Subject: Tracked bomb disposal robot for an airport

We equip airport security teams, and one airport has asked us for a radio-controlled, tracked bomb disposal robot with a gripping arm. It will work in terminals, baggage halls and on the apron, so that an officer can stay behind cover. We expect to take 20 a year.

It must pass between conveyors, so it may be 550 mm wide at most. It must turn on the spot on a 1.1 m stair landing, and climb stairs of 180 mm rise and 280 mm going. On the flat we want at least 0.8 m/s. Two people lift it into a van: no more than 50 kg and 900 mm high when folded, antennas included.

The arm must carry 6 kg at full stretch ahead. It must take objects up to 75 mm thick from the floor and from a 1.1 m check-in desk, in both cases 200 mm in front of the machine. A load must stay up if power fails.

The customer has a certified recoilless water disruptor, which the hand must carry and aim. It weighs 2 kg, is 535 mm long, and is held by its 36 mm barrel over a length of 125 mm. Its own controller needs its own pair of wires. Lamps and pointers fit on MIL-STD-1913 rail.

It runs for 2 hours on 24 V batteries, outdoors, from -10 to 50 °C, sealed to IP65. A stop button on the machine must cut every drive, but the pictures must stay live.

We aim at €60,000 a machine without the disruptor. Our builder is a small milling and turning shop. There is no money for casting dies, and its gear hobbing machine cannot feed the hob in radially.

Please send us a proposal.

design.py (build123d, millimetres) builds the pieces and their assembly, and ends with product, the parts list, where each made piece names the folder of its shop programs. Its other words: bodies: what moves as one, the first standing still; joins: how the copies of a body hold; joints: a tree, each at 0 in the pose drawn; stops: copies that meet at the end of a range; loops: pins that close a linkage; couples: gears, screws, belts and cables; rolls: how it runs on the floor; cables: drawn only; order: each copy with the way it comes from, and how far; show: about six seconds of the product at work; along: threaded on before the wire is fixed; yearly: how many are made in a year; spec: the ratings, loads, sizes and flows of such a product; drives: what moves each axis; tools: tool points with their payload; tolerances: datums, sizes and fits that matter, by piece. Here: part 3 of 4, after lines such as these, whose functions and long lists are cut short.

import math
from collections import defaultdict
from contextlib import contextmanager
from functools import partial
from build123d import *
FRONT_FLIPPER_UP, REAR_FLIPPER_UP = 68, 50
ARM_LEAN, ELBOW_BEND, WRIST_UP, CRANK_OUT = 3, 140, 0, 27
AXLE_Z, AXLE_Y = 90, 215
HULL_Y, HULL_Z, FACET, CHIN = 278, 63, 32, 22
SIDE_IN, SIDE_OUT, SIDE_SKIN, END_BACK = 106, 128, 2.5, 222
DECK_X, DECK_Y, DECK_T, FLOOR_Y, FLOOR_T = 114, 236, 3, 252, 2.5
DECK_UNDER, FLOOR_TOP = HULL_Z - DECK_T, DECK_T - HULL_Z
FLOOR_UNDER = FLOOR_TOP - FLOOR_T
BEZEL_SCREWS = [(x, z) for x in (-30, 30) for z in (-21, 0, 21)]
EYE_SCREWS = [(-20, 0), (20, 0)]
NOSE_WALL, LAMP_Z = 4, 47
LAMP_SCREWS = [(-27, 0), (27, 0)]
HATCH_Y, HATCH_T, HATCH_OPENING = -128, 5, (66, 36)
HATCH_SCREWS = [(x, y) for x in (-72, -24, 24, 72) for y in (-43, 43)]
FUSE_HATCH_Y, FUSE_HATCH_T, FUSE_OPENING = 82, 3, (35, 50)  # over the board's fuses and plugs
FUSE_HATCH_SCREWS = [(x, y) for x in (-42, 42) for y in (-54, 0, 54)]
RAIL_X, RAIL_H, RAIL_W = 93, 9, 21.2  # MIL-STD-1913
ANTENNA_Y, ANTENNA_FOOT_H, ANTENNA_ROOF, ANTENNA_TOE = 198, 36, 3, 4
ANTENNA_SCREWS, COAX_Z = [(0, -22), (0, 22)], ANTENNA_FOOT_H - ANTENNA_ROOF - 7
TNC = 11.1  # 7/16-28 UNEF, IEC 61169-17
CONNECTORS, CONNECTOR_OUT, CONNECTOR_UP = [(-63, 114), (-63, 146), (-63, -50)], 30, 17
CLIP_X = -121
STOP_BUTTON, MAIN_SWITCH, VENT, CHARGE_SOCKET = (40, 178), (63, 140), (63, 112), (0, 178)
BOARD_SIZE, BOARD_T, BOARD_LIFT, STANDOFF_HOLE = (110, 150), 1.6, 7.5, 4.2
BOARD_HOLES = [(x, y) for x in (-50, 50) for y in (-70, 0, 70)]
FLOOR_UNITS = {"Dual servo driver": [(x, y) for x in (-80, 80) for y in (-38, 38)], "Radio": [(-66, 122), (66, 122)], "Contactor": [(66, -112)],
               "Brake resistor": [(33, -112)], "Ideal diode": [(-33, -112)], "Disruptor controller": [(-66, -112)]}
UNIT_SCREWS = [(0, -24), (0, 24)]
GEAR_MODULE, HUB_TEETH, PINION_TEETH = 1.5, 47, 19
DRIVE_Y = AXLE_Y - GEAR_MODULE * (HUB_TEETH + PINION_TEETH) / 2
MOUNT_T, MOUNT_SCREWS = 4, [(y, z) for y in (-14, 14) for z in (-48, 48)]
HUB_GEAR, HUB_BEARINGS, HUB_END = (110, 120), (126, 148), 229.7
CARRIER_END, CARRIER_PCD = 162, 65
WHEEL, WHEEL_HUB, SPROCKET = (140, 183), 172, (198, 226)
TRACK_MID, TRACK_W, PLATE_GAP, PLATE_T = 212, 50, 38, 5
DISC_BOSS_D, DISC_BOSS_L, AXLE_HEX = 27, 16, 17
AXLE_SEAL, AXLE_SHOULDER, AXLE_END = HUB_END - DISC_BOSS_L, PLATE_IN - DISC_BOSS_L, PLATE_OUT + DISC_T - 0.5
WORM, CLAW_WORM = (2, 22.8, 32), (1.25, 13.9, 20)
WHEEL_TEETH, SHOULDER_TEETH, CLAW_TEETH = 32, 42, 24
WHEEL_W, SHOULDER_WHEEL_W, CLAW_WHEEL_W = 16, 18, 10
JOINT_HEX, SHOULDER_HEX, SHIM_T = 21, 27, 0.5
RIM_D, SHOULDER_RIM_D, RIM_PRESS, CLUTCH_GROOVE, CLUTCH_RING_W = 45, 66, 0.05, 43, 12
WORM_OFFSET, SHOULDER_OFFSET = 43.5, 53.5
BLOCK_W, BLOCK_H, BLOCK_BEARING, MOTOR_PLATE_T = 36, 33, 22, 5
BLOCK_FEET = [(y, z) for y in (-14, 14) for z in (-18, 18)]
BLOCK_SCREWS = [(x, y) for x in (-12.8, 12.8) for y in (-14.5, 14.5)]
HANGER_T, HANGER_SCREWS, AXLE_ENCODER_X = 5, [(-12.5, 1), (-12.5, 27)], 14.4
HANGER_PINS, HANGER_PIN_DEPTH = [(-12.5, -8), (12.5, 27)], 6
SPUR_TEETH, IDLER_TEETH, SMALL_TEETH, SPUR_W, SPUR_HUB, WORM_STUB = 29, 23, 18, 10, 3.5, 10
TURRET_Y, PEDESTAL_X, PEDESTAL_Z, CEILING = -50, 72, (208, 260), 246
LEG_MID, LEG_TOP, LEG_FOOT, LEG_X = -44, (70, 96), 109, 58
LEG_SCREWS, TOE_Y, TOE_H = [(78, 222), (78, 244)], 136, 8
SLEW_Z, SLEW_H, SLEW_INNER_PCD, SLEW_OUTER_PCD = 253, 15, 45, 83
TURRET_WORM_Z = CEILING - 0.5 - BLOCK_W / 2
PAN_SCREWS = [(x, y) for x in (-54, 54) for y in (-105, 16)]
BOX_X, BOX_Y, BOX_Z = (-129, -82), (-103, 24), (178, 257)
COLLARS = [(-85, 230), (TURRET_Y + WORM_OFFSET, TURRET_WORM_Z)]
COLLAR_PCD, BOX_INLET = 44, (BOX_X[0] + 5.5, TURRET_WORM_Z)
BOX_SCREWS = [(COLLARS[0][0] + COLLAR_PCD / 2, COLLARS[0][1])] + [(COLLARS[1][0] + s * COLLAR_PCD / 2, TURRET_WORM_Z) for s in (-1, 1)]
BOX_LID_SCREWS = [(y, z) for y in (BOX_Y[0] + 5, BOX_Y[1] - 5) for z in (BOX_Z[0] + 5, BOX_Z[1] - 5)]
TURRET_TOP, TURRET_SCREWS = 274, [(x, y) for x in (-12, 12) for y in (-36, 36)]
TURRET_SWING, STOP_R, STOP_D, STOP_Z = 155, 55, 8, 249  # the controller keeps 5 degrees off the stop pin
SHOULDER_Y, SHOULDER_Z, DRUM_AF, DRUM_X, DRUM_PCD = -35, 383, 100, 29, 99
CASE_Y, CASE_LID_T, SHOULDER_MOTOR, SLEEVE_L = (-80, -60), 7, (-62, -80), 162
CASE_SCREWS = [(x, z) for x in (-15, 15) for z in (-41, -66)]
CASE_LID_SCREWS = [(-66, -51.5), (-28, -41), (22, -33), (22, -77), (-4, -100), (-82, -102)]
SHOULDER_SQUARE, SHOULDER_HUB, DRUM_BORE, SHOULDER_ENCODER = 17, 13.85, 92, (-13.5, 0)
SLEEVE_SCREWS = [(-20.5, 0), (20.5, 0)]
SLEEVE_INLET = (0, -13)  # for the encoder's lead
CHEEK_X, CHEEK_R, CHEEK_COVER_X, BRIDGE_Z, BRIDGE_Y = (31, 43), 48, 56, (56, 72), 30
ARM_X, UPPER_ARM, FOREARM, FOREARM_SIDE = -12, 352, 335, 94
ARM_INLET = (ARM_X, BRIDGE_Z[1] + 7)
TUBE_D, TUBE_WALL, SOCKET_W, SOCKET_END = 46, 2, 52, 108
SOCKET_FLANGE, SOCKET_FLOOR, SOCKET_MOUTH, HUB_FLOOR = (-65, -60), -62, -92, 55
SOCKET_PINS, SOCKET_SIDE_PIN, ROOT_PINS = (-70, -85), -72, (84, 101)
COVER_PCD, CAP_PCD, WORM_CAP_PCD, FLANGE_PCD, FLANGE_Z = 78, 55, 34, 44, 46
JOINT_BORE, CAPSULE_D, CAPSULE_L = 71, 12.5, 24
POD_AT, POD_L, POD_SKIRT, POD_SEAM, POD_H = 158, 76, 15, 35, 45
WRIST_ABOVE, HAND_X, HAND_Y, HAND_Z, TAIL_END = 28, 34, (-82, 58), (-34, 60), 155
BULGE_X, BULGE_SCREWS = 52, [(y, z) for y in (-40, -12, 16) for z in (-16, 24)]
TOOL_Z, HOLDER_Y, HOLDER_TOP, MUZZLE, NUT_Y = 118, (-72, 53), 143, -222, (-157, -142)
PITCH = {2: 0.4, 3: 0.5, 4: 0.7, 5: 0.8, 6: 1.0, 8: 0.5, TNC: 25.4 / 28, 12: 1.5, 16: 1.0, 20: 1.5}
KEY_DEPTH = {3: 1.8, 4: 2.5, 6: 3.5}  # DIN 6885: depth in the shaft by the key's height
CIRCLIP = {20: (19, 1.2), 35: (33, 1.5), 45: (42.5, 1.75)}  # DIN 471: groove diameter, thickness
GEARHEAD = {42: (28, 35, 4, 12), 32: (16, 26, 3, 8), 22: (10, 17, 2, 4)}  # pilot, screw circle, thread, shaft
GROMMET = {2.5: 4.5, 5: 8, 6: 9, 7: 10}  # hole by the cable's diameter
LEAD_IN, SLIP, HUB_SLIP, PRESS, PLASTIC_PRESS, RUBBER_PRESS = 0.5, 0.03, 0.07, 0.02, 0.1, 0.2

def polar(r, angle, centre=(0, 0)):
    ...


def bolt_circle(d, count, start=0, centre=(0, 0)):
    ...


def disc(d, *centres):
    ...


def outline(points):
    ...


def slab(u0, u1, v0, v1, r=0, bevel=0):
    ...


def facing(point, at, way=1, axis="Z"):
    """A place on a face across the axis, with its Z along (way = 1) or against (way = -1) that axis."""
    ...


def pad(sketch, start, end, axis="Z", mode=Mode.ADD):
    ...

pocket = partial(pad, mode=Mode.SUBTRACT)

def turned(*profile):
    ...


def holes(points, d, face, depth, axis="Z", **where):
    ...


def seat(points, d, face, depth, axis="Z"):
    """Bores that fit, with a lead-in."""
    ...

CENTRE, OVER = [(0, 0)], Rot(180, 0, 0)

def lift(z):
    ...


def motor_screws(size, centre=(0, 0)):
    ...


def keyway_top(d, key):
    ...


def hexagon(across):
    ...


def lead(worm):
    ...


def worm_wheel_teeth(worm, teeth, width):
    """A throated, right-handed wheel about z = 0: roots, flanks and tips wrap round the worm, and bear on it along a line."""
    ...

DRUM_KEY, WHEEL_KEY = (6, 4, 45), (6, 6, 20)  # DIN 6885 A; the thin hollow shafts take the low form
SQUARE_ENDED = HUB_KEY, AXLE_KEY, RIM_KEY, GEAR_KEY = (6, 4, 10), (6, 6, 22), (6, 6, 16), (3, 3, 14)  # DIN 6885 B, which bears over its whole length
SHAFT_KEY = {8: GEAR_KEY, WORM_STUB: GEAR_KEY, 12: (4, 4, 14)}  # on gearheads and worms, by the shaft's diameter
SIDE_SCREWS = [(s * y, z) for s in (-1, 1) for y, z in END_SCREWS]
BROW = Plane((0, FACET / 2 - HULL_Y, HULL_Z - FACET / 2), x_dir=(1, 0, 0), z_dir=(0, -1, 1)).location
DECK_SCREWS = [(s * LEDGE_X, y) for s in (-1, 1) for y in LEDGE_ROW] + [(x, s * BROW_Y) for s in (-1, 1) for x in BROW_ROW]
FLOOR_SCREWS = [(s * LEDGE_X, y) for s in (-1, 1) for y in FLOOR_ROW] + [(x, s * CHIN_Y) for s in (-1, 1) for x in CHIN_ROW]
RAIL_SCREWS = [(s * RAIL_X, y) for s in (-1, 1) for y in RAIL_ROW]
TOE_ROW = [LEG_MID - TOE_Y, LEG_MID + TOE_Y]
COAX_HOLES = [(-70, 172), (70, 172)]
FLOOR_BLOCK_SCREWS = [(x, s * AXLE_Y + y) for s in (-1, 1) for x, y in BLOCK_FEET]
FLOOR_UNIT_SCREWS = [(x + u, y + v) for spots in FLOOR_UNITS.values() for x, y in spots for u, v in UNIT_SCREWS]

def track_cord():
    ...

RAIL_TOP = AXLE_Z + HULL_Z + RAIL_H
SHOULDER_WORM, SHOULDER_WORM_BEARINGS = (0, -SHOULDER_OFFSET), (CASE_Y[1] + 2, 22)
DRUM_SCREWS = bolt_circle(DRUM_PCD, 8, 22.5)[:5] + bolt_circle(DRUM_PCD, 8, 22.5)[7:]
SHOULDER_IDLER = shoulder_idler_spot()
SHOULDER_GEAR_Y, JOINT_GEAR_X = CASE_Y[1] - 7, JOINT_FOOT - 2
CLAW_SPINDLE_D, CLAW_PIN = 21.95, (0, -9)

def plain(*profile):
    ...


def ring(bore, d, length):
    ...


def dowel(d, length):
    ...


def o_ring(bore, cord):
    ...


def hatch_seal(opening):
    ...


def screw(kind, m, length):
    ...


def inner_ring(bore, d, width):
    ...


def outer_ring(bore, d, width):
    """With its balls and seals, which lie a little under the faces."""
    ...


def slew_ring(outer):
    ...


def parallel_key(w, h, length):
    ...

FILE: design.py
def circlip(d):
    groove, t = CIRCLIP[d]
    with BuildPart() as part:
        pad(disc(1.2 * groove, (0.03 * d, 0)) - disc(groove) - slab(-d, 0, -1.5, 1.5), 0, t)
    return part.part

def worm_wheel(teeth, width, bore, keyed):
    with BuildPart() as part:
        worm_wheel_teeth(WORM, teeth, width)
        for s in (-1, 1):
            seat(CENTRE, bore, s * width / 2, -s * width)
        if keyed:
            pocket(slab(0, keyway_top(bore, RIM_KEY), -RIM_KEY[0] / 2, RIM_KEY[0] / 2), -width / 2, width / 2)
    return part.part


def claw_wheel():
    """Its boss is pinned to the spindle."""
    end = CLAW_PIN[1] - 4
    with BuildPart() as part:
        worm_wheel_teeth(CLAW_WORM, CLAW_TEETH, CLAW_WHEEL_W)
        pad(disc(28), end, -CLAW_WHEEL_W / 2)
        seat(CENTRE, 22, CLAW_WHEEL_W / 2, end - CLAW_WHEEL_W / 2)
        holes([CLAW_PIN], 4, -14, 28, "X")
    return part.part


def tolerance_ring():
    with BuildPart() as part:
        pad(disc(RIM_D + PRESS) - disc(CLUTCH_GROOVE) - slab(-RIM_D, 0, -1, 1), 0, CLUTCH_RING_W)
    return part.part


def gearmotor(size, length, side_plug):
    """The mounting face is z = 0; the plug is on the far end, or beside it toward +X."""
    pilot, _, m, shaft = GEARHEAD[size]
    seam = -0.5 * length
    with BuildPart() as part:
        turned((0, -length), (size, -length, 1), (size, seam - 1), (size - 1, seam), (size, seam + 1), (size, 0), (pilot, 0), (pilot, 2, 0.3), (shaft + 0.06, 2), (shaft + 0.06, -10),
               (shaft + 4.1, -10), (shaft + 4.1, -16), (0, -16))
        holes(motor_screws(size), m, 0, -2 * m)
        if side_plug:
            pad(slab(-6, 6, 4 - length, 12 - length), 0, size / 2 + 4, "X")
        else:
            pad(slab(-6, 6, -3, 3), -length - 4, -length)
    return part.part


def gearmotor_shaft(size, length, key_at=None):
    """With a key at key_at, or else a flat."""
    d = GEARHEAD[size][3]
    with BuildPart() as part:
        turned((0, -15.95), (d + 4, -15.95), (d + 4, -10.05), (d - SLIP, -10.05), (d - SLIP, length, 0.4), (0, length))
        if key_at:
            w, h, key_length = SHAFT_KEY[d]
            pad(slab(-w / 2, w / 2, key_at - key_length / 2, key_at + key_length / 2), 0, d / 2 - KEY_DEPTH[h] + h, "X")
        else:
            pocket(slab(d / 2 - 0.5, d, -d, d), 4, length)
    return part.part


def unit_box(width, length, height, points, socket_y):
    """A cased unit that stands on z = 0, with M3 threads underneath and a row of sockets on top."""
    with BuildPart() as part:
        pad(slab(-width / 2, width / 2, -length / 2, length / 2, r=2), 0, height)
        pad(slab(-13, 13, socket_y - 4, socket_y + 4), height, height + 3)
        if points:
            holes(points, 3, 0, 7)
    return part.part


def camera_module(width, height, length, threads_at):
    """Looks along -Z."""
    with BuildPart() as part:
        pad(slab(-width / 2, width / 2, -height / 2, height / 2, r=2), 0, length)
        turned((0, -3), (9, -3), (12, -3.8), (14, -3.8), (14, 0), (0, 0))
        holes(EYE_SCREWS, 3, threads_at, -7 if threads_at else 7)
    return part.part


def arm_tube(start, length, pod_side, inlet=False):
    """Along Z from its joint's axis, drilled for the lock screws on +X and -Y, and for the leads."""
    with BuildPart() as part:
        pad(disc(TUBE_D) - disc(TUBE_D - 2 * TUBE_WALL), start, length + SOCKET_FLOOR)
        holes([(0, z) for z in ROOT_PINS] + [(0, length + x) for x in SOCKET_PINS], 3.1, 0, TUBE_D, "X")
        holes([(0, length + SOCKET_SIDE_PIN)], 3.1, 0, -TUBE_D, "Y")
        holes([(0, POD_AT)], 20, 0, TUBE_D, "X", frame=Rot(0, 0, pod_side))
        if inlet:
            holes([(0, ARM_INLET[1] + 1)], 12, 0, -TUBE_D, "X")
    return part.part


def panel_fitting(d, *body):
    """A socket, vent or switch: its thread points to -Z, over it a hexagon and the body."""
    with BuildPart() as part:
        turned((0, -8), (d, -8), (d, 0), *body, (0, body[-1][1]))
        pad(outline(bolt_circle(d + 5.3, 6)), 0, 3.5)
    return part.part


def angled_connector(m, shank, d, height, outlet, up, out):
    """A panel socket with its plug, whose lead leaves toward -X."""
    with BuildPart() as part:
        turned((0, -shank), (m, -shank), (m, 0), (d + 2, 0), (d + 2, 3, 0.5), (d - 3, 3), (d - 3, 4), (d, 4), (d, height, d / 6), (0, height))
        pad(disc(outlet, (0, up)), -out, 0, "X")
    return part.part


def lock_nut(m, across, height):
    with BuildPart() as part:
        pad(hexagon(across) - disc(m), 0, height)
    return part.part


def antenna_jack():
    """Its shoulder is z = 0, and the coax is crimped in toward -Y."""
    with BuildPart() as part:
        pad(slab(-7.2, 7.2, -14, 0, r=4.2), -7.5, 7.5, "Y")
        pad(disc(5, (0, -7)), -13, 0, "Y")
        turned((0, 0), (TNC, 0), (TNC, 14, 0.5), (8.2, 14), (8.2, 9), (4.7, 9), (4.7, 13), (0, 13))
    return part.part


def cable_clip(d):
    with BuildPart() as part:
        pad(slab(-6.5, 6.5, -13, 13, r=2), 0, 2)
        pad(slab(-2, 2, 0, CONNECTOR_UP) + disc(d + 3.5, (0, CONNECTOR_UP)) - disc(d, (0, CONNECTOR_UP)) - slab(-0.3 * d, 0.3 * d, CONNECTOR_UP, 30), -4, 4, "X")
    return part.part


def knurled_ring():
    with BuildPart() as part:
        turned((36, NUT_Y[0]), (51, NUT_Y[0], 1), (51, NUT_Y[1], 1), (36, NUT_Y[1]))
        pocket(disc(1.4, *bolt_circle(51.6, 60)), *NUT_Y)
    return part.part


def recoil_spring():
    length, wire, r = HOLDER_Y[0] - NUT_Y[1], 2.8, 20
    with BuildPart() as part:
        coil = Edge.make_helix((length - wire) / 4, length - wire, r, center=(0, 0, wire / 2))
        add(Solid.sweep(Face(Wire.make_circle(wire / 2, Plane(coil @ 0, z_dir=coil % 0))), Wire([coil]), is_frenet=True))
    return part.part


def disruptor_end():
    with BuildPart() as part:
        turned((0, 258), (34, 258), (34, 268), (42, 268, 1), (42, 290, 1.5), (0, 290))
        pad(outline(bolt_circle(34, 6)) - slab(4, 10, -20, 20), 290, 312)
    return part.part


def disruptor_collar():
    with BuildPart() as part:
        turned((0, HOLDER_Y[1]), (42, HOLDER_Y[1]), (42, 60), (50, 60, 2), (50, 66), (48, 67), (50, 68), (50, 80), (0, 80))
        pad(disc(10, (12, 73)), -29, 0, "Y")
    return part.part


def thread(male, d, start, end, pitch=None):
    return {"male": male, "d": d, "pitch": pitch or PITCH[d], "from": list(start), "to": list(end)}


def threads_in(points, m, z0, z1):
    return [thread(False, m, (*p, z0), (*p, z1)) for p in points]


PIECES, SHAPES, OUTLETS = {}, {}, {}
STEEL, STAINLESS, DARK, BRASS_TONE = "steel", "stainless steel", "black plastic", "brass"


def buy(name, sold_as, shape, finish=STEEL, **more):
    PIECES[name], SHAPES[name] = {"bought": sold_as, "finish": finish, **more}, shape


def buy_unit(name, sold_as, size, points, finish, grams, socket_y=0):
    buy(name, sold_as, partial(unit_box, *size, points, socket_y), finish, grams=grams, threads=threads_in(points, 3, 0, 7))
    OUTLETS[name] = Pos(0, socket_y, size[2] + 3)


# All deep-groove bearings are sealed on both sides (2RS).
BEARINGS = {"608": (8, 22, 7), "688": (8, 16, 5), "6000": (10, 26, 8), "6004": (20, 42, 12), "6005": (25, 47, 12)}
for number, sizes in BEARINGS.items():
    buy(f"Bearing {number} inner", f"BEARING {number}", partial(inner_ring, *sizes))
    buy(f"Bearing {number} outer", f"BEARING {number}", partial(outer_ring, *sizes))
for number, sold_as, sizes, grams in (("6807", "ball bearing 6807-2RS", (35, 47, 7), (10, 19)), ("7001", "angular-contact ball bearing 7001 A", (12, 28, 8), (7, 15)),
                                      ("6809", "ball bearing 6809-2RS, stainless", (45, 58, 7), (14, 25)), ("7198", "angular-contact ball bearing 719/8 AC", (8, 19, 6), (2, 5))):
    for half, shape, mass in zip(("inner", "outer"), (inner_ring, outer_ring), grams):
        buy(f"Bearing {number} {half}", "{}, {} x {} x {}".format(sold_as, *sizes), partial(shape, *sizes), grams=mass)
for half, grams in (("inner", 290), ("outer", 330)):
    buy(f"Turret bearing {half}", "sealed crossed roller bearing 35 x 95 x 15 with mounting holes", partial(slew_ring, half == "outer"), grams=grams)

# A gearmotor's length is its gearhead (32 to 49), a short outer-rotor motor (16 to 36; 45 at 22 mm), a slim brake (14) and the encoder
# name: diameter, length, watts, ratio, lasting torque and brake in N m, grams, length of the shaft, middle of its key
MOTORS = {"Wheel": (42, 92, 130, 25, 4.3, 0.3, 600, 19, 12), "Flipper": (32, 100, 130, 79, 8, 0.14, 450, 21, 12), "Turret": (32, 86, 50, 49, 2.4, 0.1, 360, 21, 12),
          "Shoulder": (32, 110, 130, 49, 5.4, 0.14, 470, 28, 10), "Elbow": (32, 100, 110, 79, 6.5, 0.14, 440, 16.5, 9.5), "Wrist": (32, 88, 80, 33, 2.5, 0.1, 360, 16.5, 9.5),
          "Roll": (32, 86, 30, 411, 6.5, 0.1, 370, 28, 13), "Claw": (22, 100, 40, 89, 2, 0.05, 200, 18, None)}
SHAFT_GRAMS, SIDE_PLUGS = {42: 35, 32: 17, 22: 5}, ("Wheel", "Flipper", "Roll")
for axis_name, (size, length, watts, ratio, torque, brake, grams, shaft, key_at) in MOTORS.items():
    sold_as = f"brushless gearmotor {size} mm, 24 V {watts} W, {torque} N m at the shaft, planetary gearbox {ratio}:1, motor brake {brake} N m, multi-turn absolute encoder"
    m, side_plug = GEARHEAD[size][2], axis_name in SIDE_PLUGS
    buy(f"{axis_name} motor", sold_as, partial(gearmotor, size, length, side_plug), "blackened steel", grams=grams - SHAFT_GRAMS[size], threads=threads_in(motor_screws(size), m, 0, -2 * m))
    buy(f"{axis_name} motor shaft", sold_as, partial(gearmotor_shaft, size, shaft, key_at), grams=SHAFT_GRAMS[size])
    OUTLETS[f"{axis_name} motor"] = facing((0, 8 - length), size / 2 + 4, 1, "X") if side_plug else lift(-length - 4) * OVER

for key in (DRUM_KEY, WHEEL_KEY, *SQUARE_ENDED):
    buy("Key {}x{}x{}".format(*key), "parallel key DIN 6885 {} {} x {} x {}".format("AB"[key in SQUARE_ENDED], *key), partial(parallel_key, *key),
        material="stainless steel 304" if key == DRUM_KEY else "steel C45")
# Worm wheels are a gear maker's stock, bored to order: their throats take a hob of the worm's own size, fed in radially.
STOCK_WHEEL, WHEEL_BRONZE = "throated worm wheel, centrifugally cast CuSn12Ni2, module {}, {} teeth, one right-hand start, bore {}", dict(finish="bronze", material="phosphor bronze")
for name, teeth, width, bore, keyed in (("Worm wheel", WHEEL_TEETH, WHEEL_W, RIM_D, True), ("Clutch wheel", WHEEL_TEETH, WHEEL_W, RIM_D, False),
                                        ("Shoulder wheel", SHOULDER_TEETH, SHOULDER_WHEEL_W, SHOULDER_RIM_D, True)):
    buy(name, STOCK_WHEEL.format(WORM[0], teeth, bore) + " with keyway" * keyed, partial(worm_wheel, teeth, width, bore, keyed), **WHEEL_BRONZE)
buy("Claw wheel", STOCK_WHEEL.format(CLAW_WORM[0], CLAW_TEETH, "22 with pin hole"), claw_wheel, **WHEEL_BRONZE)
for axis_name, slips_at in (("Flipper", 140), ("Turret", 70)):
    buy(f"{axis_name} clutch ring", f"tolerance ring {RIM_D} x {CLUTCH_RING_W}, a torque limiter that slips at {slips_at} N m", tolerance_ring, material="spring steel", grams=6, flexible=True)
for bore, d in ((22, 28), (13, 19)):
    buy(f"Shim {d}", f"shim ring DIN 988 {bore} x {d}, picked from 0.1 to 1 thick", partial(ring, bore, d - 0.1, SHIM_T), material="spring steel")
for d in CIRCLIP:
    buy(f"Circlip {d}", f"circlip DIN 471 for a shaft of {d}", partial(circlip, d), material="stainless spring steel 301", flexible=True)
for d, length in ((3, 6), (4, 12), (4, 16), (4, 28), (4, 30), (5, 12), (5, 40), (8, 24)):
    buy(f"Dowel {d}x{length}", f"ISO2338 {d}x{length}", partial(dowel, d, length), STAINLESS)
buy("Track pin", "anodised pin 3 x 52 with a diamond knurl over its middle", partial(dowel, 3, TRACK_W + 2), "aluminium", material="aluminium 7075-T6")
buy("End washer", "washer DIN 440 6.6 x 22 x 2", partial(ring, 6.6, 22, 2), STAINLESS, material="stainless steel 304")
buy("Board standoff", "STANDOFF M3x10", partial(ring, 3, STANDOFF_HOLE, FLOOR_T + BOARD_LIFT))
# Pressing closes the bush's bore to 20.10, and 50 C to 20.07.
buy("Axle bush", "polymer plain bearing 20 x 28 x 15", partial(ring, 20.2, 28 + PLASTIC_PRESS, 15), "grey plastic", material="acetal (POM)")
buy("Thrust washer", f"polymer thrust washer {DISC_BOSS_D} x 37 x 1", partial(ring, DISC_BOSS_D + 0.2, 37, 1), "grey plastic", material="acetal (POM)")
buy("Track cord", "endless aramid cord ply 42 x 0.8, dipped for bonding to rubber", track_cord, "black rubber", material="fabric", grams=34)
buy("Seal sleeve", "hardened inner ring IR 35 x 40 x 17", partial(ring, 35 + SLIP, 40, WHEEL_HUB - HUB_BEARINGS[1] - 7), material="stainless steel 420")
for d, hole in GROMMET.items():
    buy(f"Grommet {d}", f"sealing grommet for a cable of {d} in a hole of {hole}", partial(plain, (d, -3), (hole, -3), (hole, 0), (hole + 2.5, 0), (hole + 2.5, 1.5), (d + 1.5, 4), (d, 4)),
        "black rubber", material="rubber EPDM")
buy("Lamp lead bush", "rubber cable bush 3.5 x 8.5 x 8", partial(ring, 3.5, 8.5, 8), "black rubber", material="rubber EPDM")
buy("Hub seal", "shaft lip seal 40 x 47 x 4", partial(ring, 40, 47 + RUBBER_PRESS, 4), "black rubber", material="rubber NBR")
buy("Axle seal", "shaft lip seal 20 x 28 x 4", partial(ring, 20, 28 + RUBBER_PRESS, 4), "black rubber", material="rubber NBR")
buy("Claw seal", "ORING 22x1.5", partial(o_ring, 22, 1.5), "black rubber", material="rubber NBR")
buy("Hatch seal", "O-ring 130 x 2, laid in its groove", partial(hatch_seal, HATCH_OPENING), "black rubber", material="rubber EPDM")
buy("Fuse hatch seal", "O-ring 107 x 2, laid in its groove", partial(hatch_seal, FUSE_OPENING), "black rubber", material="rubber EPDM")
buy("Hanger bush", "wrapped steel-backed plain bearing 20 x 23 x 10, PTFE lined", partial(ring, 20.1, 23 + 3 * PRESS, 10), grams=8)
buy("Joint seal", "shaft lip seal 32 x 42 x 4", partial(ring, 32, 42 + RUBBER_PRESS, 4), "black rubber", material="rubber NBR")
buy("Encoder magnet", "encoder ring magnet 10 x 15 x 2", partial(ring, 10, 15, 2), grams=1.5)
buy("Axle magnet ring", "encoder ring magnet 20 x 46 x 5", partial(ring, 20.05, 46, 5), grams=25)
buy("Shoulder magnet ring", "encoder ring magnet 40 x 70 x 2", partial(ring, 40.05, 70, 2), grams=22)
buy("Output encoder", "through-hole magnetic absolute encoder module, 14 bit, 5 V", partial(ring, 5.5, 24, 2.5), "green plastic", grams=3)
buy("Axle encoder", "read head of a magnetic absolute ring encoder, 5 V", partial(ring, 0, 7, 11), DARK, grams=2)
buy("Upper arm tube", "carbon fibre tube 46 x 42, cut and drilled", partial(arm_tube, BRIDGE_Z[1], UPPER_ARM, 180, True), "#1b1b1d plastic", material="carbon fibre", grams=92)
buy("Forearm tube", "carbon fibre tube 46 x 42, cut and drilled for the forearm", partial(arm_tube, HUB_FLOOR, FOREARM, -90), "#1b1b1d plastic", material="carbon fibre", grams=92)
buy_unit("Battery pack", "lithium-ion battery 7S2P of 21700 cells, 24 V 7.5 Ah, with fuse, protection board, thermistor and charge port", (198, 74, 40), [], "blue plastic", 1050)
buy_unit("Dual servo driver", "two-axis brushless servo driver 24 V 2 x 15 A, CAN, enable input, brake outputs", (42, 66, 14), UNIT_SCREWS, DARK, 60)
buy_unit("Joint driver", "brushless servo driver 24 V 8 A, CAN, enable input, brake output", (44, 26, 7), [], "green plastic", 14)
HAND_DRIVER_SCREWS = [(y + 12, z - 4) for y, z in BULGE_SCREWS]
buy_unit("Hand driver", "two-axis brushless servo driver 24 V 2 x 5 A, CAN, enable and digital inputs, brake outputs", (70, 48, 10), HAND_DRIVER_SCREWS, DARK, 40, socket_y=20)
buy_unit("Video switch", "video switch for two cameras, 12 V 0.3 W, CAN, with their supply outlets", (30, 20, 6), [], "green plastic", 6)
buy_unit("Computer", "embedded computer 5 V 8 W with CAN, video inputs, Ethernet and attitude sensor", (100, 64, 16), UNIT_SCREWS, DARK, 110)
buy_unit("Radio", "radio link 12 V 5 W with a socket for an external antenna", (50, 62, 16), UNIT_SCREWS, "aluminium", 65)
buy_unit("Contactor", "DC contactor 50 A, coil 24 V 2 W", (32, 58, 28), UNIT_SCREWS, DARK, 80)
buy_unit("Ideal diode", "ideal diode module with two inputs, 9 to 60 V, 2 x 40 A", (26, 58, 10), UNIT_SCREWS, DARK, 25)
buy_unit("Brake resistor", "aluminium-housed brake resistor 3.3 ohm, for pulses", (22, 58, 14), UNIT_SCREWS, "aluminium", 32)
buy_unit("Disruptor controller", "certified safety controller of the disruptor, 12 V 1 W, with its own key and an isolated output", (32, 58, 20), UNIT_SCREWS, DARK, 55)
buy("Grip camera", "sealed miniature camera 8 mm, 12 V 0.5 W", partial(plain, (0, -22), (8, -22), (8, 0, 0.3), (5, 0), (5, -0.5), (0, -0.5)), DARK, grams=5)
buy("Driving camera", "wide-angle camera 12 V 1 W", partial(camera_module, 48, 30, 16, 0), DARK, grams=25, threads=threads_in(EYE_SCREWS, 3, 0, 7))
buy("Aiming camera", "zoom block camera 12 V 3 W", partial(camera_module, 48, 42, 52, 52), DARK, grams=130, threads=threads_in(EYE_SCREWS, 3, 52, 45))
buy("Lamp", "sealed LED lamp 10 mm, 12 V 0.5 W", partial(plain, (0, -10), (10, -10), (10, 1.5, 1.4), (0, 1.5)), "white plastic", grams=3)
buy("Deck connector", "sealed hybrid connector M23, 4 contacts of 20 A and 12 of 2 A, panel socket M20 x 1.5 with angled plug, inserts with selectable keying",
    partial(angled_connector, 20, 9, 26, 30, 15, CONNECTOR_UP, CONNECTOR_OUT), DARK, grams=45, threads=[thread(True, 20, (0, 0, 0), (0, 0, -9))])
for name, ways in (("Camera connector", 6), ("Disruptor connector", 4)):
    buy(name, f"sealed connector M8, {ways} contacts, panel socket with angled plug", partial(angled_connector, 8, 6, 10, 15, 8, 9, 16), DARK, grams=8, threads=[thread(True, 8, (0, 0, 0), (0, 0, -6))])
for name, m, across, height in (("M20", 20, 24, 4), ("M8", 8, 11, 2.5), ("TNC", TNC, 16, 2.5)):
    buy("Lock nut " + name, f"panel nut {name}, supplied with its connector", partial(lock_nut, m, across, height), "nickel", material="brass C360", threads=[thread(False, m, (0, 0, 0), (0, 0, height))])
for d in (5, 6, 7):
    buy(f"Cable clip {d}", f"stand-off clip for a cable of {d}, on an adhesive base", partial(cable_clip, d), DARK, material="PA6")
buy("Charge socket", "sealed charging socket M12 with cap, 29.4 V 4 A", partial(panel_fitting, 12, (12, 3.5), (15, 3.5), (15, 13, 1)), DARK, grams=10, threads=[thread(True, 12, (0, 0, 0), (0, 0, -8))])
buy("Antenna jack", "sealed right-angle TNC bulkhead jack, 50 ohm, on an RG316 lead with MMCX plug", antenna_jack, "nickel", grams=16, threads=[thread(True, TNC, (0, 0, 0), (0, 0, 14))])
buy("Breather", "membrane vent M12 x 1.5", partial(panel_fitting, 12, (12, 3.5), (15, 3.5), (15, 7, 1)), DARK, grams=3, threads=[thread(True, 12, (0, 0, 0), (0, 0, -8))])
buy("Stop button", "latching emergency stop button M16, IP65, 24 V 3 A", partial(panel_fitting, 16, (16, 10), (28, 10), (28, 18, 3)), "red plastic", grams=20, threads=[thread(True, 16, (0, 0, 0), (0, 0, -8), 1)])
buy("Main switch", "key switch M12, IP65, 24 V 4 A", partial(panel_fitting, 12, (12, 7, 1)), STAINLESS, grams=15, threads=[thread(True, 12, (0, 0, 0), (0, 0, -8))])
buy("Whip antenna", "gooseneck whip antenna 50 ohm with TNC plug", partial(plain, (0, 7), (TNC, 7), (TNC, 0), (16, 0), (16, 22, 2), (11, 22), (11, 294), (17, 298), (17, 332), (13, 336), (13, 480), (15, 480), (15, 492, 2), (0, 492)),
    DARK, grams=85, threads=[thread(False, TNC, (0, 0, 0), (0, 0, 7))])
buy("Slip ring body", "capsule slip ring 22 mm, 12 ways of 2 A", partial(plain, (0, -24), (22.4, -24), (22.4, 0), (7.86, 0), (7.86, -12), (0, -12)), DARK, grams=20)
buy("Slip ring stem", "capsule slip ring 22 mm, 12 ways of 2 A", partial(plain, (0, -11.95), (7.8, -11.95), (7.8, 9, 0.5), (0, 9)), DARK, grams=5)
for half, profile, grams in (("body", [(5.06, 0), (CAPSULE_D, 0), (CAPSULE_D, CAPSULE_L), (0, CAPSULE_L), (0, 12), (5.06, 12)], 8), ("stem", [(0, -8.5), (5, -8.5, 0.5), (5, 11.95), (0, 11.95)], 2)):
    buy("Wrist slip ring " + half, "capsule slip ring 12.5 mm, 18 ways of 2 A", partial(plain, *profile), DARK, grams=grams)
# The disruptor is a sealed, certified unit with its own controller; only its outside is drawn.
DISRUPTOR = "recoilless water disruptor, certified unit"
buy("Disruptor tube", DISRUPTOR, partial(plain, (0, MUZZLE + 3), (28, MUZZLE + 3), (28, MUZZLE), (34.5, MUZZLE, 0.8), (34.5, NUT_Y[0]), (36, NUT_Y[0]), (36, HOLDER_Y[1]), (0, HOLDER_Y[1])),
    BRASS_TONE, grams=750, threads=[thread(True, 36, (0, 0, NUT_Y[0]), (0, 0, NUT_Y[1] + 3), 1)])
buy("Disruptor collar", DISRUPTOR, disruptor_collar, STAINLESS, grams=180)
buy("Disruptor body", DISRUPTOR, partial(plain, (0, 80), (58, 80), (60, 86), (82, 97), (88, 106), (88, 222), (93, 222, 0.8), (93, 241), (92, 241.5), (93, 242), (93, 258, 2), (0, 258)), BRASS_TONE, grams=800)
buy("Disruptor end", DISRUPTOR, disruptor_end, STAINLESS, grams=170)
buy("Recoil coil", "stainless coil 2.8 x 43, 100 free, supplied with the disruptor", recoil_spring, STAINLESS, grams=18)
buy("Knurled ring", "knurled ring M36 x 1 with locking patch, supplied with the disruptor", knurled_ring,
    "aluminium", grams=42, threads=[thread(False, 36, (0, 0, NUT_Y[0]), (0, 0, NUT_Y[1]), 1)])

BLACK, BRIGHT = "#1c1d1f anodised", "aluminium"
MADE = {
    ("aluminium 6061-T6", BLACK): [
        "Hull side", "Hull end", "Deck", "Floor", "Finned hatch", "Fuse hatch", "Camera bezel", "Deck rail", "Antenna foot", "Motor mount", "Bearing carrier", "Wheel drum", "Sprocket",
        "Flipper spacer", "Pedestal", "Pedestal pan", "Pedestal leg A", "Pedestal leg B", "Finned collar", "Turret plate", "Turret body",
        "Shoulder cover", "Shoulder gear case", "Shoulder gear lid", "Sleeve cap", "Shoulder bridge", "Joint housing", "Joint cover", "Elbow cap", "Wrist cap", "Worm cap",
        "Joint gear case", "Joint socket", "Forearm hub", "Forearm lid", "Hand body", "Hand cover", "Roll motor plate", "Claw housing", "Claw lid", "Claw link", "Tool rail", "Rail clamp",
        "Side rail", "Forearm plate"],
    ("aluminium 6061-T6", "#3a3c3f anodised"): ["Elbow ring"],
    ("aluminium 6061-T6", BRIGHT): ["Bearing spacer", "Axle hanger", "Worm block", "Worm motor plate", "Joint spacer", "Finger core", "Disruptor holder"],
    ("aluminium 6063-T6", BLACK): ["Finned sleeve"],
    ("aluminium 7075-T6", BLACK): ["Outer flipper plate", "Inner flipper plate", "Shoulder cheek", "Joint shaft"],
    ("aluminium 7075-T6", BRIGHT): ["Hub shaft", "Hub disc", "Flipper axle", "Turret spindle", "Roll hub", "Claw crank", "Finger plate", "Tension cam", "Clutch hub", "Joint hub",
                                    "Shoulder hub", "Shoulder shaft"],
    ("alloy steel 42CrMo4", "blackened steel"): ["Hub gear", "Drive pinion", "Spur gear", "Joint pinion", "Small pinion", "Roll gear"],
    ("alloy steel 42CrMo4", STEEL): ["Socket worm", "Shoulder worm", "Joint worm", "Claw worm"],
    ("stainless steel 303", STAINLESS): ["Idler axle"],
    ("phosphor bronze", "bronze"): ["Claw spindle", "Idler gear"],
    ("acetal (POM)", "black plastic"): ["Tip idler"],
    ("acetal (POM)", "white plastic"): ["Track guide"],
    ("PA12", "#232426 plastic"): ["Lamp hood", "Battery case", "Motor box", "Motor box lid", "Cheek cover", "Driver pod", "Pod lid", "Tail cover", "Camera case", "Camera front", "Camera hood"],
    ("rubber EPDM", "black rubber"): ["Track", "Wheel tread", "Jaw pad"],
    ("foam", "black rubber"): ["Battery gasket"],
    ("acrylic", "clear"): ["Camera window"],
    ("FR4", "green plastic"): ["Power board"],
}
for (material, finish), names in MADE.items():
    for name in names:
        folder = name.lower().replace(" ", "_")
        PIECES[name], SHAPES[name] = {"folder": folder, "material": material, "finish": finish}, globals()["make_" + folder]
PIECES["Deck"]["threads"] = threads_in([VENT, MAIN_SWITCH, CHARGE_SOCKET], 12, 0, DECK_T)


# ---------------------------------------------------------------- putting it together
# Each copy is entered as it is fitted, with its body, its way in and its join.
# Pressed inner rings sit on k5 seats, keys in P9 seats and dowels m6 in their holes; these presses are drawn at the nominal size
# Inner rings that no tool can back slide on their shaft with retaining compound, so that no force passes the balls.
# Worm sets are packed with polyglycol worm gear grease, NLGI 1. The ratings of flippers, turret, pitch joints and claw take their efficiency as 0.35, as when starting.
# Screws that pass through floor, deck and hatch get sealant under their heads

PLACES, BODIES = defaultdict(list), defaultdict(list)
JOINS, JOINTS, STOPS, COUPLES, LOOPS, DRIVES, ORDER = [], [], [], [], [], [], []
BENCH = [ORDER]
UP, DOWN, EAST, WEST, AFT, AHEAD = (0, 0, 1), (0, 0, -1), (1, 0, 0), (-1, 0, 0), (0, 1, 0), (0, -1, 0)


def point(frame, at=(0, 0, 0)):
    return (frame * Pos(*at)).position


def heading(frame, way=UP):
    return point(frame, way) - frame.position


def enter(name, body, place):
    PLACES[name].append(place)
    BODIES[body].append(f"{name}-{len(PLACES[name])}")
    return BODIES[body][-1]


def step(copies, way, travel, **more):
    BENCH[-1].append({"put": copies, "from": way.normalized(), "travel": travel, **more} if BENCH[-1] else {"put": copies})


def fit(name, body, place, way=UP, travel=40, lead=None, **joins):
    """One copy; way is in its own frame, and press= or glue= name what it is joined to."""
    copy = enter(name, body, place)
    step([copy], heading(place, way), travel, **({"lead": lead, "at": place.position} if lead else {}))
    JOINS.extend([copy, other, kind] for kind, other in joins.items())
    return copy


def copies_of(*names):
    return [f"{name}-{k + 1}" for name in names for k in range(len(PLACES[name]))]


def bedded(cover, *walls):
    JOINS.extend([cover, wall, "glue"] for wall in walls)
    return cover


@contextmanager
def group(name, frame, way=UP, travel=100, **more):
    BENCH.append([])
    yield
    steps = BENCH.pop()
    ORDER.append({"group": name, "steps": steps})
    step(["@" + name], heading(frame, way), travel, **more)


STANDARD = {"Cap": "ISO4762 M", "Button": "ISO7380 M", "Countersunk": "ISO10642 M", "Set": "ISO4026 M", "Tapping": "TAPPING "}


def screws(kind, m, length, body, frame, points, face, way=1, axis="Z", side=None):
    """Screws whose heads bear at face and look along (1) or against (-1) the axis; beside a tube they are brought in from a side."""
    name = f"Tapping screw {m}x{length}" if kind == "Tapping" else f"{kind} screw M{m}x{length}, thread lock"
    buy(name, f"{STANDARD[kind]}{m}x{length}", partial(screw, kind, m, length), STAINLESS)
    places = [frame * facing(p, face, way, axis) for p in points]
    copies = [enter(name, body, place) for place in places]
    if side:
        BENCH[-1].append({"put": copies, "path": [heading(places[0]) * (length + 2), heading(frame, side) * 120]})
    else:
        step(copies, heading(places[0]), length + 2)


def bearing(number, outer_body, inner_body, place, way=UP, travel=40, housing=None, shaft=None):
    outer, inner = enter(f"Bearing {number} outer", outer_body, place), enter(f"Bearing {number} inner", inner_body, place)
    step([outer, inner], heading(place, way), travel)
    JOINS.extend([a, b, "press"] for a, b in ((outer, housing), (inner, shaft)) if b)
    return inner


def pressed_on(shaft, *rings):
    JOINS.extend([inner, shaft, "press"] for inner in rings)


def bonded_on(shaft, *rings):
    JOINS.extend([inner, shaft, "glue"] for inner in rings)


def fit_key(key, d, body, place, shaft):
    depth = KEY_DEPTH[key[1]]
    copy = enter("Key {}x{}x{}".format(*key), body, place * Pos(d / 2 - depth, 0, 0))
    BENCH[-1].append({"put": [copy], "path": [heading(place, EAST) * (depth + 1), heading(place, DOWN) * 60]})
    JOINS.append([copy, shaft, "glue" if key in (RIM_KEY, GEAR_KEY) else "press"])  # retaining compound keeps these two from walking out of their open seats


def fit_circlip(d, body, place, shaft):
    fit(f"Circlip {d}", body, place, UP, 30, snap=shaft)


def fit_grommet(d, body, frame, at, face, wall, way=1, axis="Z", travel=10):
    # A grommet goes in with sealant and snaps behind the wall; its inner lip is not drawn
    fit(f"Grommet {d}", body, frame * facing(at, face, way, axis), UP, travel, glue=wall)


def fit_motor(kind, body, rotor, place, turn, travel=40, plug_at=0):
    pair = [enter(f"{kind} motor", body, place * Rot(0, 0, plug_at)), enter(f"{kind} motor shaft", rotor, place * Rot(0, 0, turn))]
    step(pair, heading(place, DOWN), travel)
    return pair


def hinge(name, on, moves, frame, limits=None, **more):
    JOINTS.append({"name": name, "type": "hinge", "on": on, "moves": moves, "at": frame.position, "axis": heading(frame), **({"range": limits} if limits else {}), **more})


def couple(follows, driver, ratio, *between):
    COUPLES.append({"follows": follows, "drive": driver, "ratio": ratio, "between": list(between)})


def drive(joint, motor, rated, peak, speed):
    DRIVES.append({"joint": joint, "by": motor, "rated": rated, "peak": peak, "speed": speed, "brake": True})


def bearing_to(frame, other):
    """The angle about the frame's Z at which the other frame lies."""
    seen = (frame.inverse() * other).position
    return math.degrees(math.atan2(seen.Y, seen.X))


def spur_turn(gear, teeth, mate, mate_teeth):
    """How far the mate is turned to mesh with a gear on a parallel axis."""
    return bearing_to(mate, gear) - (180 - bearing_to(gear, mate) * teeth) / mate_teeth


def worm_sense(wheel, worm):
    """1 if worm and wheel turn the same way about their Z axes, else -1."""
    return round(heading(wheel).cross((wheel.position - worm.position).normalized()).dot(heading(worm)))


def worm_turn(wheel, teeth, worm):
    """How far a worm whose +X points at the wheel is turned to mesh with it."""
    return -worm_sense(wheel, worm) * bearing_to(wheel, worm) * teeth % 360


ROBOT = Location()
HULL = lift(AXLE_Z)
ENDS = {-1: "front", 1: "rear"}
SIDES = {-1: "right", 1: "left"}
TURRET = Pos(0, TURRET_Y, 0)
SHOULDER = Pos(0, SHOULDER_Y, SHOULDER_Z)
ARM = SHOULDER * Rot(-ARM_LEAN, 0, 0)
ELBOW = ARM * Plane((ARM_X, 0, UPPER_ARM), UP, EAST).location
FORE = ELBOW * Rot(0, 0, ELBOW_BEND)
WRIST = FORE * Pos(FOREARM, 0, FOREARM_SIDE) * OVER
HAND = WRIST * Rot(0, 0, WRIST_UP) * Plane((0, -WRIST_ABOVE, FLANGE_Z + HAND_X), DOWN, AFT).location
ARM_POD = ELBOW * Plane((POD_AT - UPPER_ARM, 0, 0), EAST, AHEAD).location
FORE_POD = FORE * Pos(POD_AT, 0, FOREARM_SIDE)
HUB_SHAFTS = {}


def flipper_frame(side, end):
    """On the axle in the middle plane: X along the flipper, Z outboard."""
    reach, rise = polar(1, FRONT_FLIPPER_UP if end < 0 else REAR_FLIPPER_UP)
    return Plane((0, end * AXLE_Y, AXLE_Z), (0, end * reach, rise), (side, 0, 0)).location


def build_hull_side(side):
    frame = HULL * Rot(0, 0, 90 - 90 * side)
    wall = fit("Hull side", "hull", frame)
    for end in ENDS:
        corner = f"{ENDS[end]} {SIDES[side]}"
        wheel, rotor = corner + " wheel", corner + " wheel motor"
        axis, hub = frame * facing((side * end * AXLE_Y, 0), 0, 1, "X"), flipper_frame(side, end)
        with group(corner + " carrier", axis, UP, 20):
            carrier = bedded(fit("Bearing carrier", "hull", axis), wall)
            far = bearing("6807", "hull", wheel, axis * lift(HUB_BEARINGS[1]), DOWN, housing=carrier)
            fit("Bearing spacer", "hull", axis * lift(HUB_BEARINGS[0] + 7), DOWN)
            near = bearing("6807", "hull", wheel, axis * lift(HUB_BEARINGS[0]), DOWN, housing=carrier)
            fit("Hub seal", "hull", axis * lift(CARRIER_END - 4), press=carrier)
        screws("Cap", 4, 10, "hull", axis, bolt_circle(CARRIER_PCD, 4, 45), SIDE_OUT + 5)
        with group(corner + " hub", hub, DOWN, 135):
            shaft = HUB_SHAFTS[corner] = fit("Hub shaft", wheel, hub)
            fit("Axle bush", wheel, hub * lift(HUB_GEAR[0] + 0.5), DOWN, press=shaft)
            fit("Axle seal", wheel, hub * lift(HUB_GEAR[0] - 3.5), DOWN, press=shaft)
            fit("Axle bush", wheel, hub * lift(AXLE_SEAL - 19), press=shaft)
            fit("Axle seal", wheel, hub * lift(AXLE_SEAL - 4), press=shaft)
            fit_key(HUB_KEY, 35, wheel, hub * lift(sum(HUB_GEAR) / 2), shaft)
            gear = fit("Hub gear", wheel, hub * lift(HUB_GEAR[0]), DOWN, glue=shaft)
            fit_circlip(35, wheel, hub * lift(HUB_GEAR[0]) * OVER, shaft)
        bonded_on(shaft, near, far)
        fit("Seal sleeve", wheel, hub * lift(HUB_BEARINGS[1] + 7), UP, 80, glue=shaft)  # retaining compound, which also seals it to the shaft
        mount = frame * facing((side * end * DRIVE_Y, 0), SIDE_IN - MOUNT_T, 1, "X")
        turn = spur_turn(hub, HUB_TEETH, mount, PINION_TEETH)
        with group(corner + " drive", mount, DOWN, 30):
            fit("Motor mount", "hull", mount)
            motor = fit_motor("Wheel", "hull", rotor, mount, turn, plug_at=90 + 90 * side * end)
            screws("Countersunk", 4, 10, "hull", mount, motor_screws(42), MOUNT_T)
            pinion = fit("Drive pinion", rotor, mount * lift(HUB_GEAR[0] - SIDE_IN + MOUNT_T) * Rot(0, 0, turn), glue=motor[1])
        screws("Cap", 4, 10, "hull", mount, MOUNT_SCREWS, 0, -1)
        hinge(wheel, "hull", wheel, axis * lift(sum(HUB_BEARINGS) / 2))
        hinge(rotor, "hull", rotor, mount)
        couple(rotor, wheel, -HUB_TEETH / PINION_TEETH, pinion, gear)
        drive(wheel, motor, 10, 18, 600)

def build_hull_end(frame):
    end = fit("Hull end", "hull", frame)
    face = frame * facing((0, 0), -HULL_Y, -1, "Y")
    fit("Driving camera", "hull", face * lift(-NOSE_WALL) * OVER, UP, 70)
    screws("Countersunk", 3, 10, "hull", face, EYE_SCREWS, 0)
    with group(end + " bezel", face, UP, 20):
        bezel = fit("Camera bezel", "hull", face)
        fit("Camera window", "hull", face * lift(0.1), DOWN, glue=bezel)
    screws("Button", 3, 8, "hull", face, BEZEL_SCREWS, 4)
    fit("Lamp lead bush", "hull", frame * BROW * lift(-8), UP, 10, glue=end)
    hood = fit("Lamp hood", "hull", frame, (0, -1, 1))
    bedded(end, bezel, hood)
    screws("Button", 3, 8, "hull", frame * BROW, LAMP_SCREWS, 3 * math.sqrt(2))
    fit("Lamp", "hull", face * Pos(0, LAMP_Z, 2), glue=hood)


def build_clutch(kind, body, frame):
    hub = fit("Clutch hub", body, frame)
    spring = fit(kind + " clutch ring", body, frame * lift(-CLUTCH_RING_W / 2), snap=hub)
    wheel = fit("Clutch wheel", body, frame, press=spring)
    fit_circlip(RIM_D, body, frame * lift(WHEEL_W / 2), hub)
    return hub, wheel


def build_wheel(kind, name, body, frame, d, width):
    hub = fit(kind + " hub", body, frame)
    fit_key(RIM_KEY, d + RIM_PRESS, body, frame * lift((width - RIM_KEY[2]) / 2) * OVER, hub)
    return hub, fit(name, body, frame, press=hub)


def build_worm_unit(kind, joint, frame, wheel_place, wheel):
    """Block, worm and gearmotor; the frame is the block's."""
    rotor, turn = joint + " worm", worm_turn(wheel_place, WHEEL_TEETH, frame)
    plate = frame * lift(-BLOCK_BEARING - 8 - MOTOR_PLATE_T)
    fit("Worm block", "hull", frame)
    fit("Shim 28", "hull", frame * lift(BLOCK_BEARING + 8), DOWN, 70)
    with group(rotor, frame, DOWN, 70):
        worm = fit("Socket worm", rotor, frame * Rot(0, 0, turn))
        bearing("7001", "hull", rotor, frame * lift(BLOCK_BEARING), shaft=worm)
        bearing("7001", "hull", rotor, frame * lift(-BLOCK_BEARING - 8), DOWN, shaft=worm)
    with group(joint + " motor", frame, DOWN, 30):
        fit("Worm motor plate", "hull", plate)
        motor = fit_motor(kind, "hull", rotor, plate, turn)
        screws("Countersunk", 3, 10, "hull", plate, motor_screws(32), MOTOR_PLATE_T)
    JOINS.append([worm, motor[1], "glue"])
    screws("Cap", 3, 10, "hull", plate, BLOCK_SCREWS, 0, -1)
    hinge(rotor, "hull", rotor, frame)
    couple(rotor, joint, worm_sense(wheel_place, frame) * WHEEL_TEETH, worm, wheel)
    return motor


def build_floor():
    floor, top = fit("Floor", "hull", HULL * lift(FLOOR_UNDER)), HULL * lift(FLOOR_TOP)
    for x, y in BOARD_HOLES:
        fit("Board standoff", "hull", HULL * Pos(x, y, FLOOR_UNDER), DOWN, press=floor)
    fit("Power board", "hull", top * lift(BOARD_LIFT))
    screws("Button", 3, 8, "hull", top, BOARD_HOLES, BOARD_LIFT + BOARD_T)
    for name, spots in FLOOR_UNITS.items():
        step([enter(name, "hull", top * Pos(*at)) for at in spots], Vector(UP), 40)
    screws("Button", 3, 8, "hull", HULL, FLOOR_UNIT_SCREWS, FLOOR_UNDER, -1)
    return floor


def build_axle(end):
    body, frame = ENDS[end] + " flippers", flipper_frame(1, end)
    axle = fit("Flipper axle", body, frame)
    for turn in (0, 180):
        fit_key(AXLE_KEY, 20, body, frame * Rot(0, 0, turn), axle)
    with group(body + " clutch", frame, UP, 260):
        hub, wheel = build_clutch("Flipper", body, frame)
    bonded_on(axle, hub)
    fit("Axle magnet ring", body, frame * lift(12), UP, 260, glue=axle)
    block = Plane((0, end * AXLE_Y, AXLE_Z - WORM_OFFSET), UP, (0, end, 0)).location
    with group(body + " drive", HULL, DOWN, 50):
        drive(body, build_worm_unit("Flipper", body, block, frame, wheel), 88, 125, 30)  # 20 degrees a second under the rated torque
        housing = copies_of("Worm block")[-1]
        for s in SIDES:
            for at in HANGER_PINS:
                fit("Dowel 4x12", "hull", block * facing(at, s * (BLOCK_W / 2 - HANGER_PIN_DEPTH), s, "Y"), press=housing)
        fit("Axle encoder", "hull", Pos(AXLE_ENCODER_X, end * AXLE_Y, AXLE_Z - 35), glue=housing)
    for s in SIDES:
        plate = block * facing((0, 0), s * (BLOCK_W + HANGER_T) / 2, -1, "Y")
        with group(f"{body} hanger {SIDES[s]}", block, (0, s, 0), 240):
            hanger = fit("Axle hanger", "hull", plate * lift(-HANGER_T / 2))
            fit("Hanger bush", "hull", block * facing((WORM_OFFSET, 0), s * BLOCK_W / 2, s, "Y"), (0, 0, -s), press=hanger)
        screws("Cap", 4, 10, "hull", block, HANGER_SCREWS, s * (BLOCK_W / 2 + HANGER_T), s, "Y")
    hinge(body, "hull", body, frame)


def build_hull():
    build_hull_side(-1)
    for end in ENDS:
        with group(ENDS[end] + " axle", HULL, EAST, 150):
            build_axle(end)
        with group(ENDS[end] + " end", HULL, (0, end, 0), 70):
            build_hull_end(HULL * Rot(0, 0, 90 + 90 * end))
    screws("Cap", 4, 25, "hull", HULL, SIDE_SCREWS, 4.3 - SIDE_OUT, -1, "X")
    with group("left side", HULL, EAST, 230):
        build_hull_side(1)
    screws("Cap", 4, 25, "hull", HULL, SIDE_SCREWS, SIDE_OUT - 4.3, 1, "X")
    for wall in copies_of("Hull end"):
        bedded(wall, *copies_of("Hull side"))
    with group("floor", HULL, DOWN, 60):
        bedded(build_floor(), *copies_of("Hull side", "Hull end", "Worm block", *FLOOR_UNITS))
    screws("Button", 3, 8, "hull", HULL, FLOOR_SCREWS, FLOOR_UNDER, -1)
    screws("Button", 4, 8, "hull", HULL, FLOOR_BLOCK_SCREWS, FLOOR_UNDER, -1)


def build_shoulder():
    body, axis = fit("Turret body", "turret", SHOULDER), ARM * facing((0, 0), 0, 1, "X")
    fit("Turret plate", "turret", TURRET, DOWN)
    screws("Countersunk", 5, 16, "turret", TURRET, TURRET_SCREWS, SLEW_Z + SLEW_H + 1, -1)
    line = SHOULDER * Plane((0, 0, -SHOULDER_OFFSET), UP, AFT).location
    spin = line * Rot(0, 0, worm_turn(axis, SHOULDER_TEETH, line))
    far = bearing("7001", "turret", "shoulder worm", line * lift(SHOULDER_WORM_BEARINGS[1]), DOWN, 100)
    right = bearing("6005", "turret", "upper arm", axis * lift(-26), UP, 70, housing=body)
    with group("shoulder shaft", axis):
        hub, wheel = build_wheel("Shoulder", "Shoulder wheel", "upper arm", axis, SHOULDER_RIM_D, SHOULDER_WHEEL_W)
        shaft = fit("Shoulder shaft", "upper arm", axis, UP, 60, glue=hub)
        fit("Shoulder magnet ring", "upper arm", axis * lift(SHOULDER_ENCODER[0]), DOWN, glue=hub)
    fit("Axle encoder", "turret", SHOULDER * facing(SHOULDER_ENCODER, DRUM_AF / 2 - 14, 1, "Y"), glue=body)
    with group("shoulder cover", axis):
        left = bearing("6005", "turret", "upper arm", axis * lift(14), DOWN, housing=fit("Shoulder cover", "turret", SHOULDER))
    pressed_on(shaft, left, right)
    screws("Countersunk", 3, 10, "turret", SHOULDER, DRUM_SCREWS, DRUM_X, 1, "X")
    worm = fit("Shoulder worm", "shoulder worm", spin, DOWN, 95, lead(WORM))
    bonded_on(worm, far, bearing("7001", "turret", "shoulder worm", line * lift(SHOULDER_WORM_BEARINGS[0]), DOWN))
    fit("Shim 28", "turret", line * lift(SHOULDER_WORM_BEARINGS[0] - SHIM_T), DOWN)
    gear_y = SHOULDER_GEAR_Y - SPUR_W
    idler_place, pinion_place = (SHOULDER * facing(at, gear_y, 1, "Y") for at in (SHOULDER_IDLER, SHOULDER_MOTOR))
    idler_place *= Rot(0, 0, spur_turn(spin, SPUR_TEETH, idler_place, IDLER_TEETH))
    turn, sleeve = spur_turn(idler_place, IDLER_TEETH, pinion_place, SMALL_TEETH), SHOULDER * facing(SHOULDER_MOTOR, CASE_Y[1], 1, "Y")
    with group("shoulder gear case", SHOULDER, AHEAD, 200):
        case = fit("Shoulder gear case", "turret", SHOULDER)
        fit("Dowel 8x24", "turret", SHOULDER * facing(SHOULDER_IDLER, CASE_Y[0] - 4, 1, "Y"), DOWN, press=case)
        motor = fit_motor("Shoulder", "turret", "shoulder motor", sleeve * OVER, -turn)
        screws("Countersunk", 3, 10, "turret", sleeve, motor_screws(32), -MOTOR_PLATE_T, -1)
        fit("Finned sleeve", "turret", sleeve, UP, 120)
        screws("Countersunk", 3, 10, "turret", sleeve, SLEEVE_SCREWS, -MOTOR_PLATE_T, -1)
        cap = fit("Sleeve cap", "turret", sleeve * lift(SLEEVE_L))
        fit_grommet(6, "turret", sleeve, (0, 0), SLEEVE_L + 3, cap)
        fit_grommet(2.5, "turret", sleeve, SLEEVE_INLET, SLEEVE_L + 3, cap)
        screws("Cap", 3, 8, "turret", sleeve, SLEEVE_SCREWS, SLEEVE_L + 3)
    screws("Countersunk", 4, 12, "turret", SHOULDER, CASE_SCREWS, CASE_Y[1] - MOTOR_PLATE_T, -1, "Y")
    fit_key(GEAR_KEY, WORM_STUB, "shoulder worm", spin * lift(SHOULDER_GEAR_Y + SPUR_HUB - GEAR_KEY[2] / 2), worm)
    gear = fit("Spur gear", "shoulder worm", spin * lift(gear_y), DOWN, glue=worm)
    idler = fit("Idler gear", "shoulder idler", idler_place, DOWN)
    pinion = fit("Small pinion", "shoulder motor", pinion_place * Rot(0, 0, turn), DOWN, glue=motor[1])
    lid, front = fit("Shoulder gear lid", "turret", SHOULDER, AHEAD), CASE_Y[0] - CASE_LID_T
    steady = bearing("608", "turret", "shoulder motor", SHOULDER * facing(SHOULDER_MOTOR, front, 1, "Y"), DOWN, housing=lid)
    JOINS.append([steady, motor[1], "glue"])
    bedded(case, lid, body, *copies_of("Finned sleeve"))
    bedded(cap, *copies_of("Finned sleeve"))
    bedded(body, *copies_of("Shoulder cover"))
    screws("Cap", 3, 8, "turret", SHOULDER, CASE_LID_SCREWS, front + 3.3, -1, "Y")
    screws("Cap", 3, 5, "turret", SHOULDER, bolt_circle(27, 4, 45, SHOULDER_MOTOR), front, -1, "Y")
    hinge("shoulder", "turret", "upper arm", axis, [ARM_LEAN - 100, ARM_LEAN + 80])
    for name, frame in (("shoulder worm", line), ("shoulder idler", idler_place), ("shoulder motor", sleeve)):
        hinge(name, "turret", name, frame)
    couple("shoulder worm", "shoulder", worm_sense(axis, line) * SHOULDER_TEETH, worm, wheel)
    couple("shoulder idler", "shoulder worm", -SPUR_TEETH / IDLER_TEETH, idler, gear)
    couple("shoulder motor", "shoulder idler", -IDLER_TEETH / SMALL_TEETH, pinion, idler)
    drive("shoulder", motor, 120, 170, 15)


def build_pedestal():
    pedestal = fit("Pedestal", "hull", ROBOT)
    fit_grommet(2.5, "hull", ROBOT, COLLARS[0], -PEDESTAL_X, pedestal, -1, "X")
    slew, axis = TURRET * lift(SLEW_Z), TURRET * lift(TURRET_WORM_Z)
    step([enter("Turret bearing outer", "hull", slew), enter("Turret bearing inner", "turret", slew)], Vector(UP), 20)
    screws("Cap", 4, 16, "hull", slew, bolt_circle(SLEW_OUTER_PCD, 8, 22.5), SLEW_H - 5)
    hinge("turret", "hull", "turret", slew, [-TURRET_SWING, TURRET_SWING])
    pin = fit("Dowel 8x24", "hull", TURRET * Pos(0, STOP_R, STOP_Z), press=pedestal)
    STOPS.extend({"joint": "turret", "at": s * TURRET_SWING, "between": ["Turret plate-1", pin]} for s in SIDES)
    with group("shoulder", ROBOT, UP, 20):
        build_shoulder()
    spindle = fit("Turret spindle", "turret", axis, DOWN, 60)
    screws("Cap", 4, 25, "turret", slew, bolt_circle(SLEW_INNER_PCD, 8), -5, -1)
    fit_key(WHEEL_KEY, 20, "turret", axis, spindle)
    block = Plane((0, TURRET_Y + WORM_OFFSET, TURRET_WORM_Z), AHEAD, EAST).location
    with group("turret gearing", ROBOT, DOWN, 50):
        _, wheel = build_clutch("Turret", "turret", axis)
        with group("turret drive", ROBOT, AFT, 50):
            drive("turret", build_worm_unit("Turret", "turret", block, axis, wheel), 25, 50, 30)
    fit_circlip(20, "turret", axis * OVER * lift(12), spindle)
    fit("Encoder magnet", "turret", axis * lift(-15.5), DOWN, glue=spindle)
    screws("Cap", 4, 10, "hull", block, BLOCK_FEET, -BLOCK_H / 2 - 5, -1, "X")
    with group("pedestal pan", ROBOT, DOWN, 20):
        pan = bedded(fit("Pedestal pan", "hull", lift(PEDESTAL_Z[0] - 1.5)), pedestal)
        fit("Output encoder", "hull", TURRET * lift(PEDESTAL_Z[0]), glue=pan)
    screws("Button", 3, 8, "hull", ROBOT, PAN_SCREWS, PEDESTAL_Z[0] - 1.5, -1)
    for turn in (0, 180):
        frame = Pos(0, LEG_MID, 0) * Rot(0, 0, turn)
        for name, s in (("Pedestal leg A", 1), ("Pedestal leg B", -1)):
            fit(name, "hull", frame, (s, 0, 0))
            screws("Cap", 5, 20, "hull", frame, LEG_SCREWS, s * (LEG_X + 10), s, "X")


def build_deck():
    deck, top = fit("Deck", "hull", HULL * lift(DECK_UNDER)), HULL * lift(HULL_Z)
    bedded(deck, *copies_of("Hull side", "Hull end"))
    for at in COAX_HOLES:
        fit_grommet(2.5, "hull", top, at, 0, deck)
    hatch = top * Pos(0, HATCH_Y)
    with group("hatch", top, UP, 30):
        bedded(fit("Finned hatch", "hull", hatch), fit("Computer", "hull", hatch * OVER))
        fit("Hatch seal", "hull", hatch, DOWN)
        screws("Button", 3, 10, "hull", hatch, UNIT_SCREWS, HATCH_T)
    screws("Button", 3, 8, "hull", hatch, HATCH_SCREWS, HATCH_T)
    for side in SIDES:
        bedded(fit("Deck rail", "hull", top * Pos(side * RAIL_X, 0)), deck)
    screws("Cap", 6, 10, "hull", HULL, RAIL_SCREWS, DECK_UNDER, -1)
    for side in SIDES:
        foot = Pos(side * RAIL_X, ANTENNA_Y, RAIL_TOP)
        with group(SIDES[side] + " antenna foot", foot, UP, 20):
            fit("Antenna foot", "hull", foot)
            fit("Antenna jack", "hull", foot * lift(ANTENNA_FOOT_H - ANTENNA_ROOF), AHEAD)
            fit("Lock nut TNC", "hull", foot * lift(ANTENNA_FOOT_H))
        screws("Cap", 4, 12, "hull", foot, ANTENNA_SCREWS, ANTENNA_TOE)
    # The inserts of trunk, shoulder and turret are keyed in three different positions, so that each plug enters its own socket only
    for at in CONNECTORS:
        fit("Deck connector", "hull", top * Pos(*at))
        fit("Lock nut M20", "hull", top * Pos(*at, -DECK_T) * OVER)
    for name, at in (("Breather", VENT), ("Stop button", STOP_BUTTON), ("Main switch", MAIN_SWITCH), ("Charge socket", CHARGE_SOCKET)):
        fit(name, "hull", top * Pos(*at))


def close_deck():
    """The deck's leads are plugged through the fuse hatch. The arm stands on four screws and three plugs, all outside."""
    screws("Button", 3, 8, "hull", HULL, DECK_SCREWS, HULL_Z)
    hatch = HULL * Pos(0, FUSE_HATCH_Y, HULL_Z)
    with group("fuse hatch", hatch, UP, 20):
        fit("Fuse hatch", "hull", hatch)
        fit("Fuse hatch seal", "hull", hatch, DOWN)
    screws("Button", 3, 8, "hull", hatch, FUSE_HATCH_SCREWS, FUSE_HATCH_T)
    for (_, y), d in zip(CONNECTORS, (7, 6, 5)):
        fit(f"Cable clip {d}", "hull", HULL * Pos(CLIP_X, y, HULL_Z), glue="Hull side-1")
    with group("pedestal", ROBOT, UP, 60):
        build_pedestal()
    screws("Cap", 6, 16, "hull", ROBOT, [(s * RAIL_X, y) for s in SIDES for y in TOE_ROW], RAIL_TOP + TOE_H)


def build_motor_box():
    for at in COLLARS:
        fit("Finned collar", "hull", facing(at, BOX_X[1], 1, "X"), DOWN, 60)
    box = fit("Motor box", "hull", ROBOT, WEST, 60)
    fit_grommet(5, "hull", ROBOT, BOX_INLET, BOX_Y[1], box, 1, "Y")
    fit_grommet(2.5, "hull", ROBOT, COLLARS[0], BOX_X[1] - 3, box, -1, "X", 60)
    screws("Cap", 4, 20, "hull", ROBOT, BOX_SCREWS, BOX_X[1] - 3, -1, "X")
    for collar in copies_of("Finned collar"):
        bedded(collar, box, *copies_of("Pedestal"))
    bedded(fit("Motor box lid", "hull", ROBOT, WEST), box)
    screws("Tapping", 2.9, 9.5, "hull", ROBOT, BOX_LID_SCREWS, BOX_X[0] - 3, -1, "X")
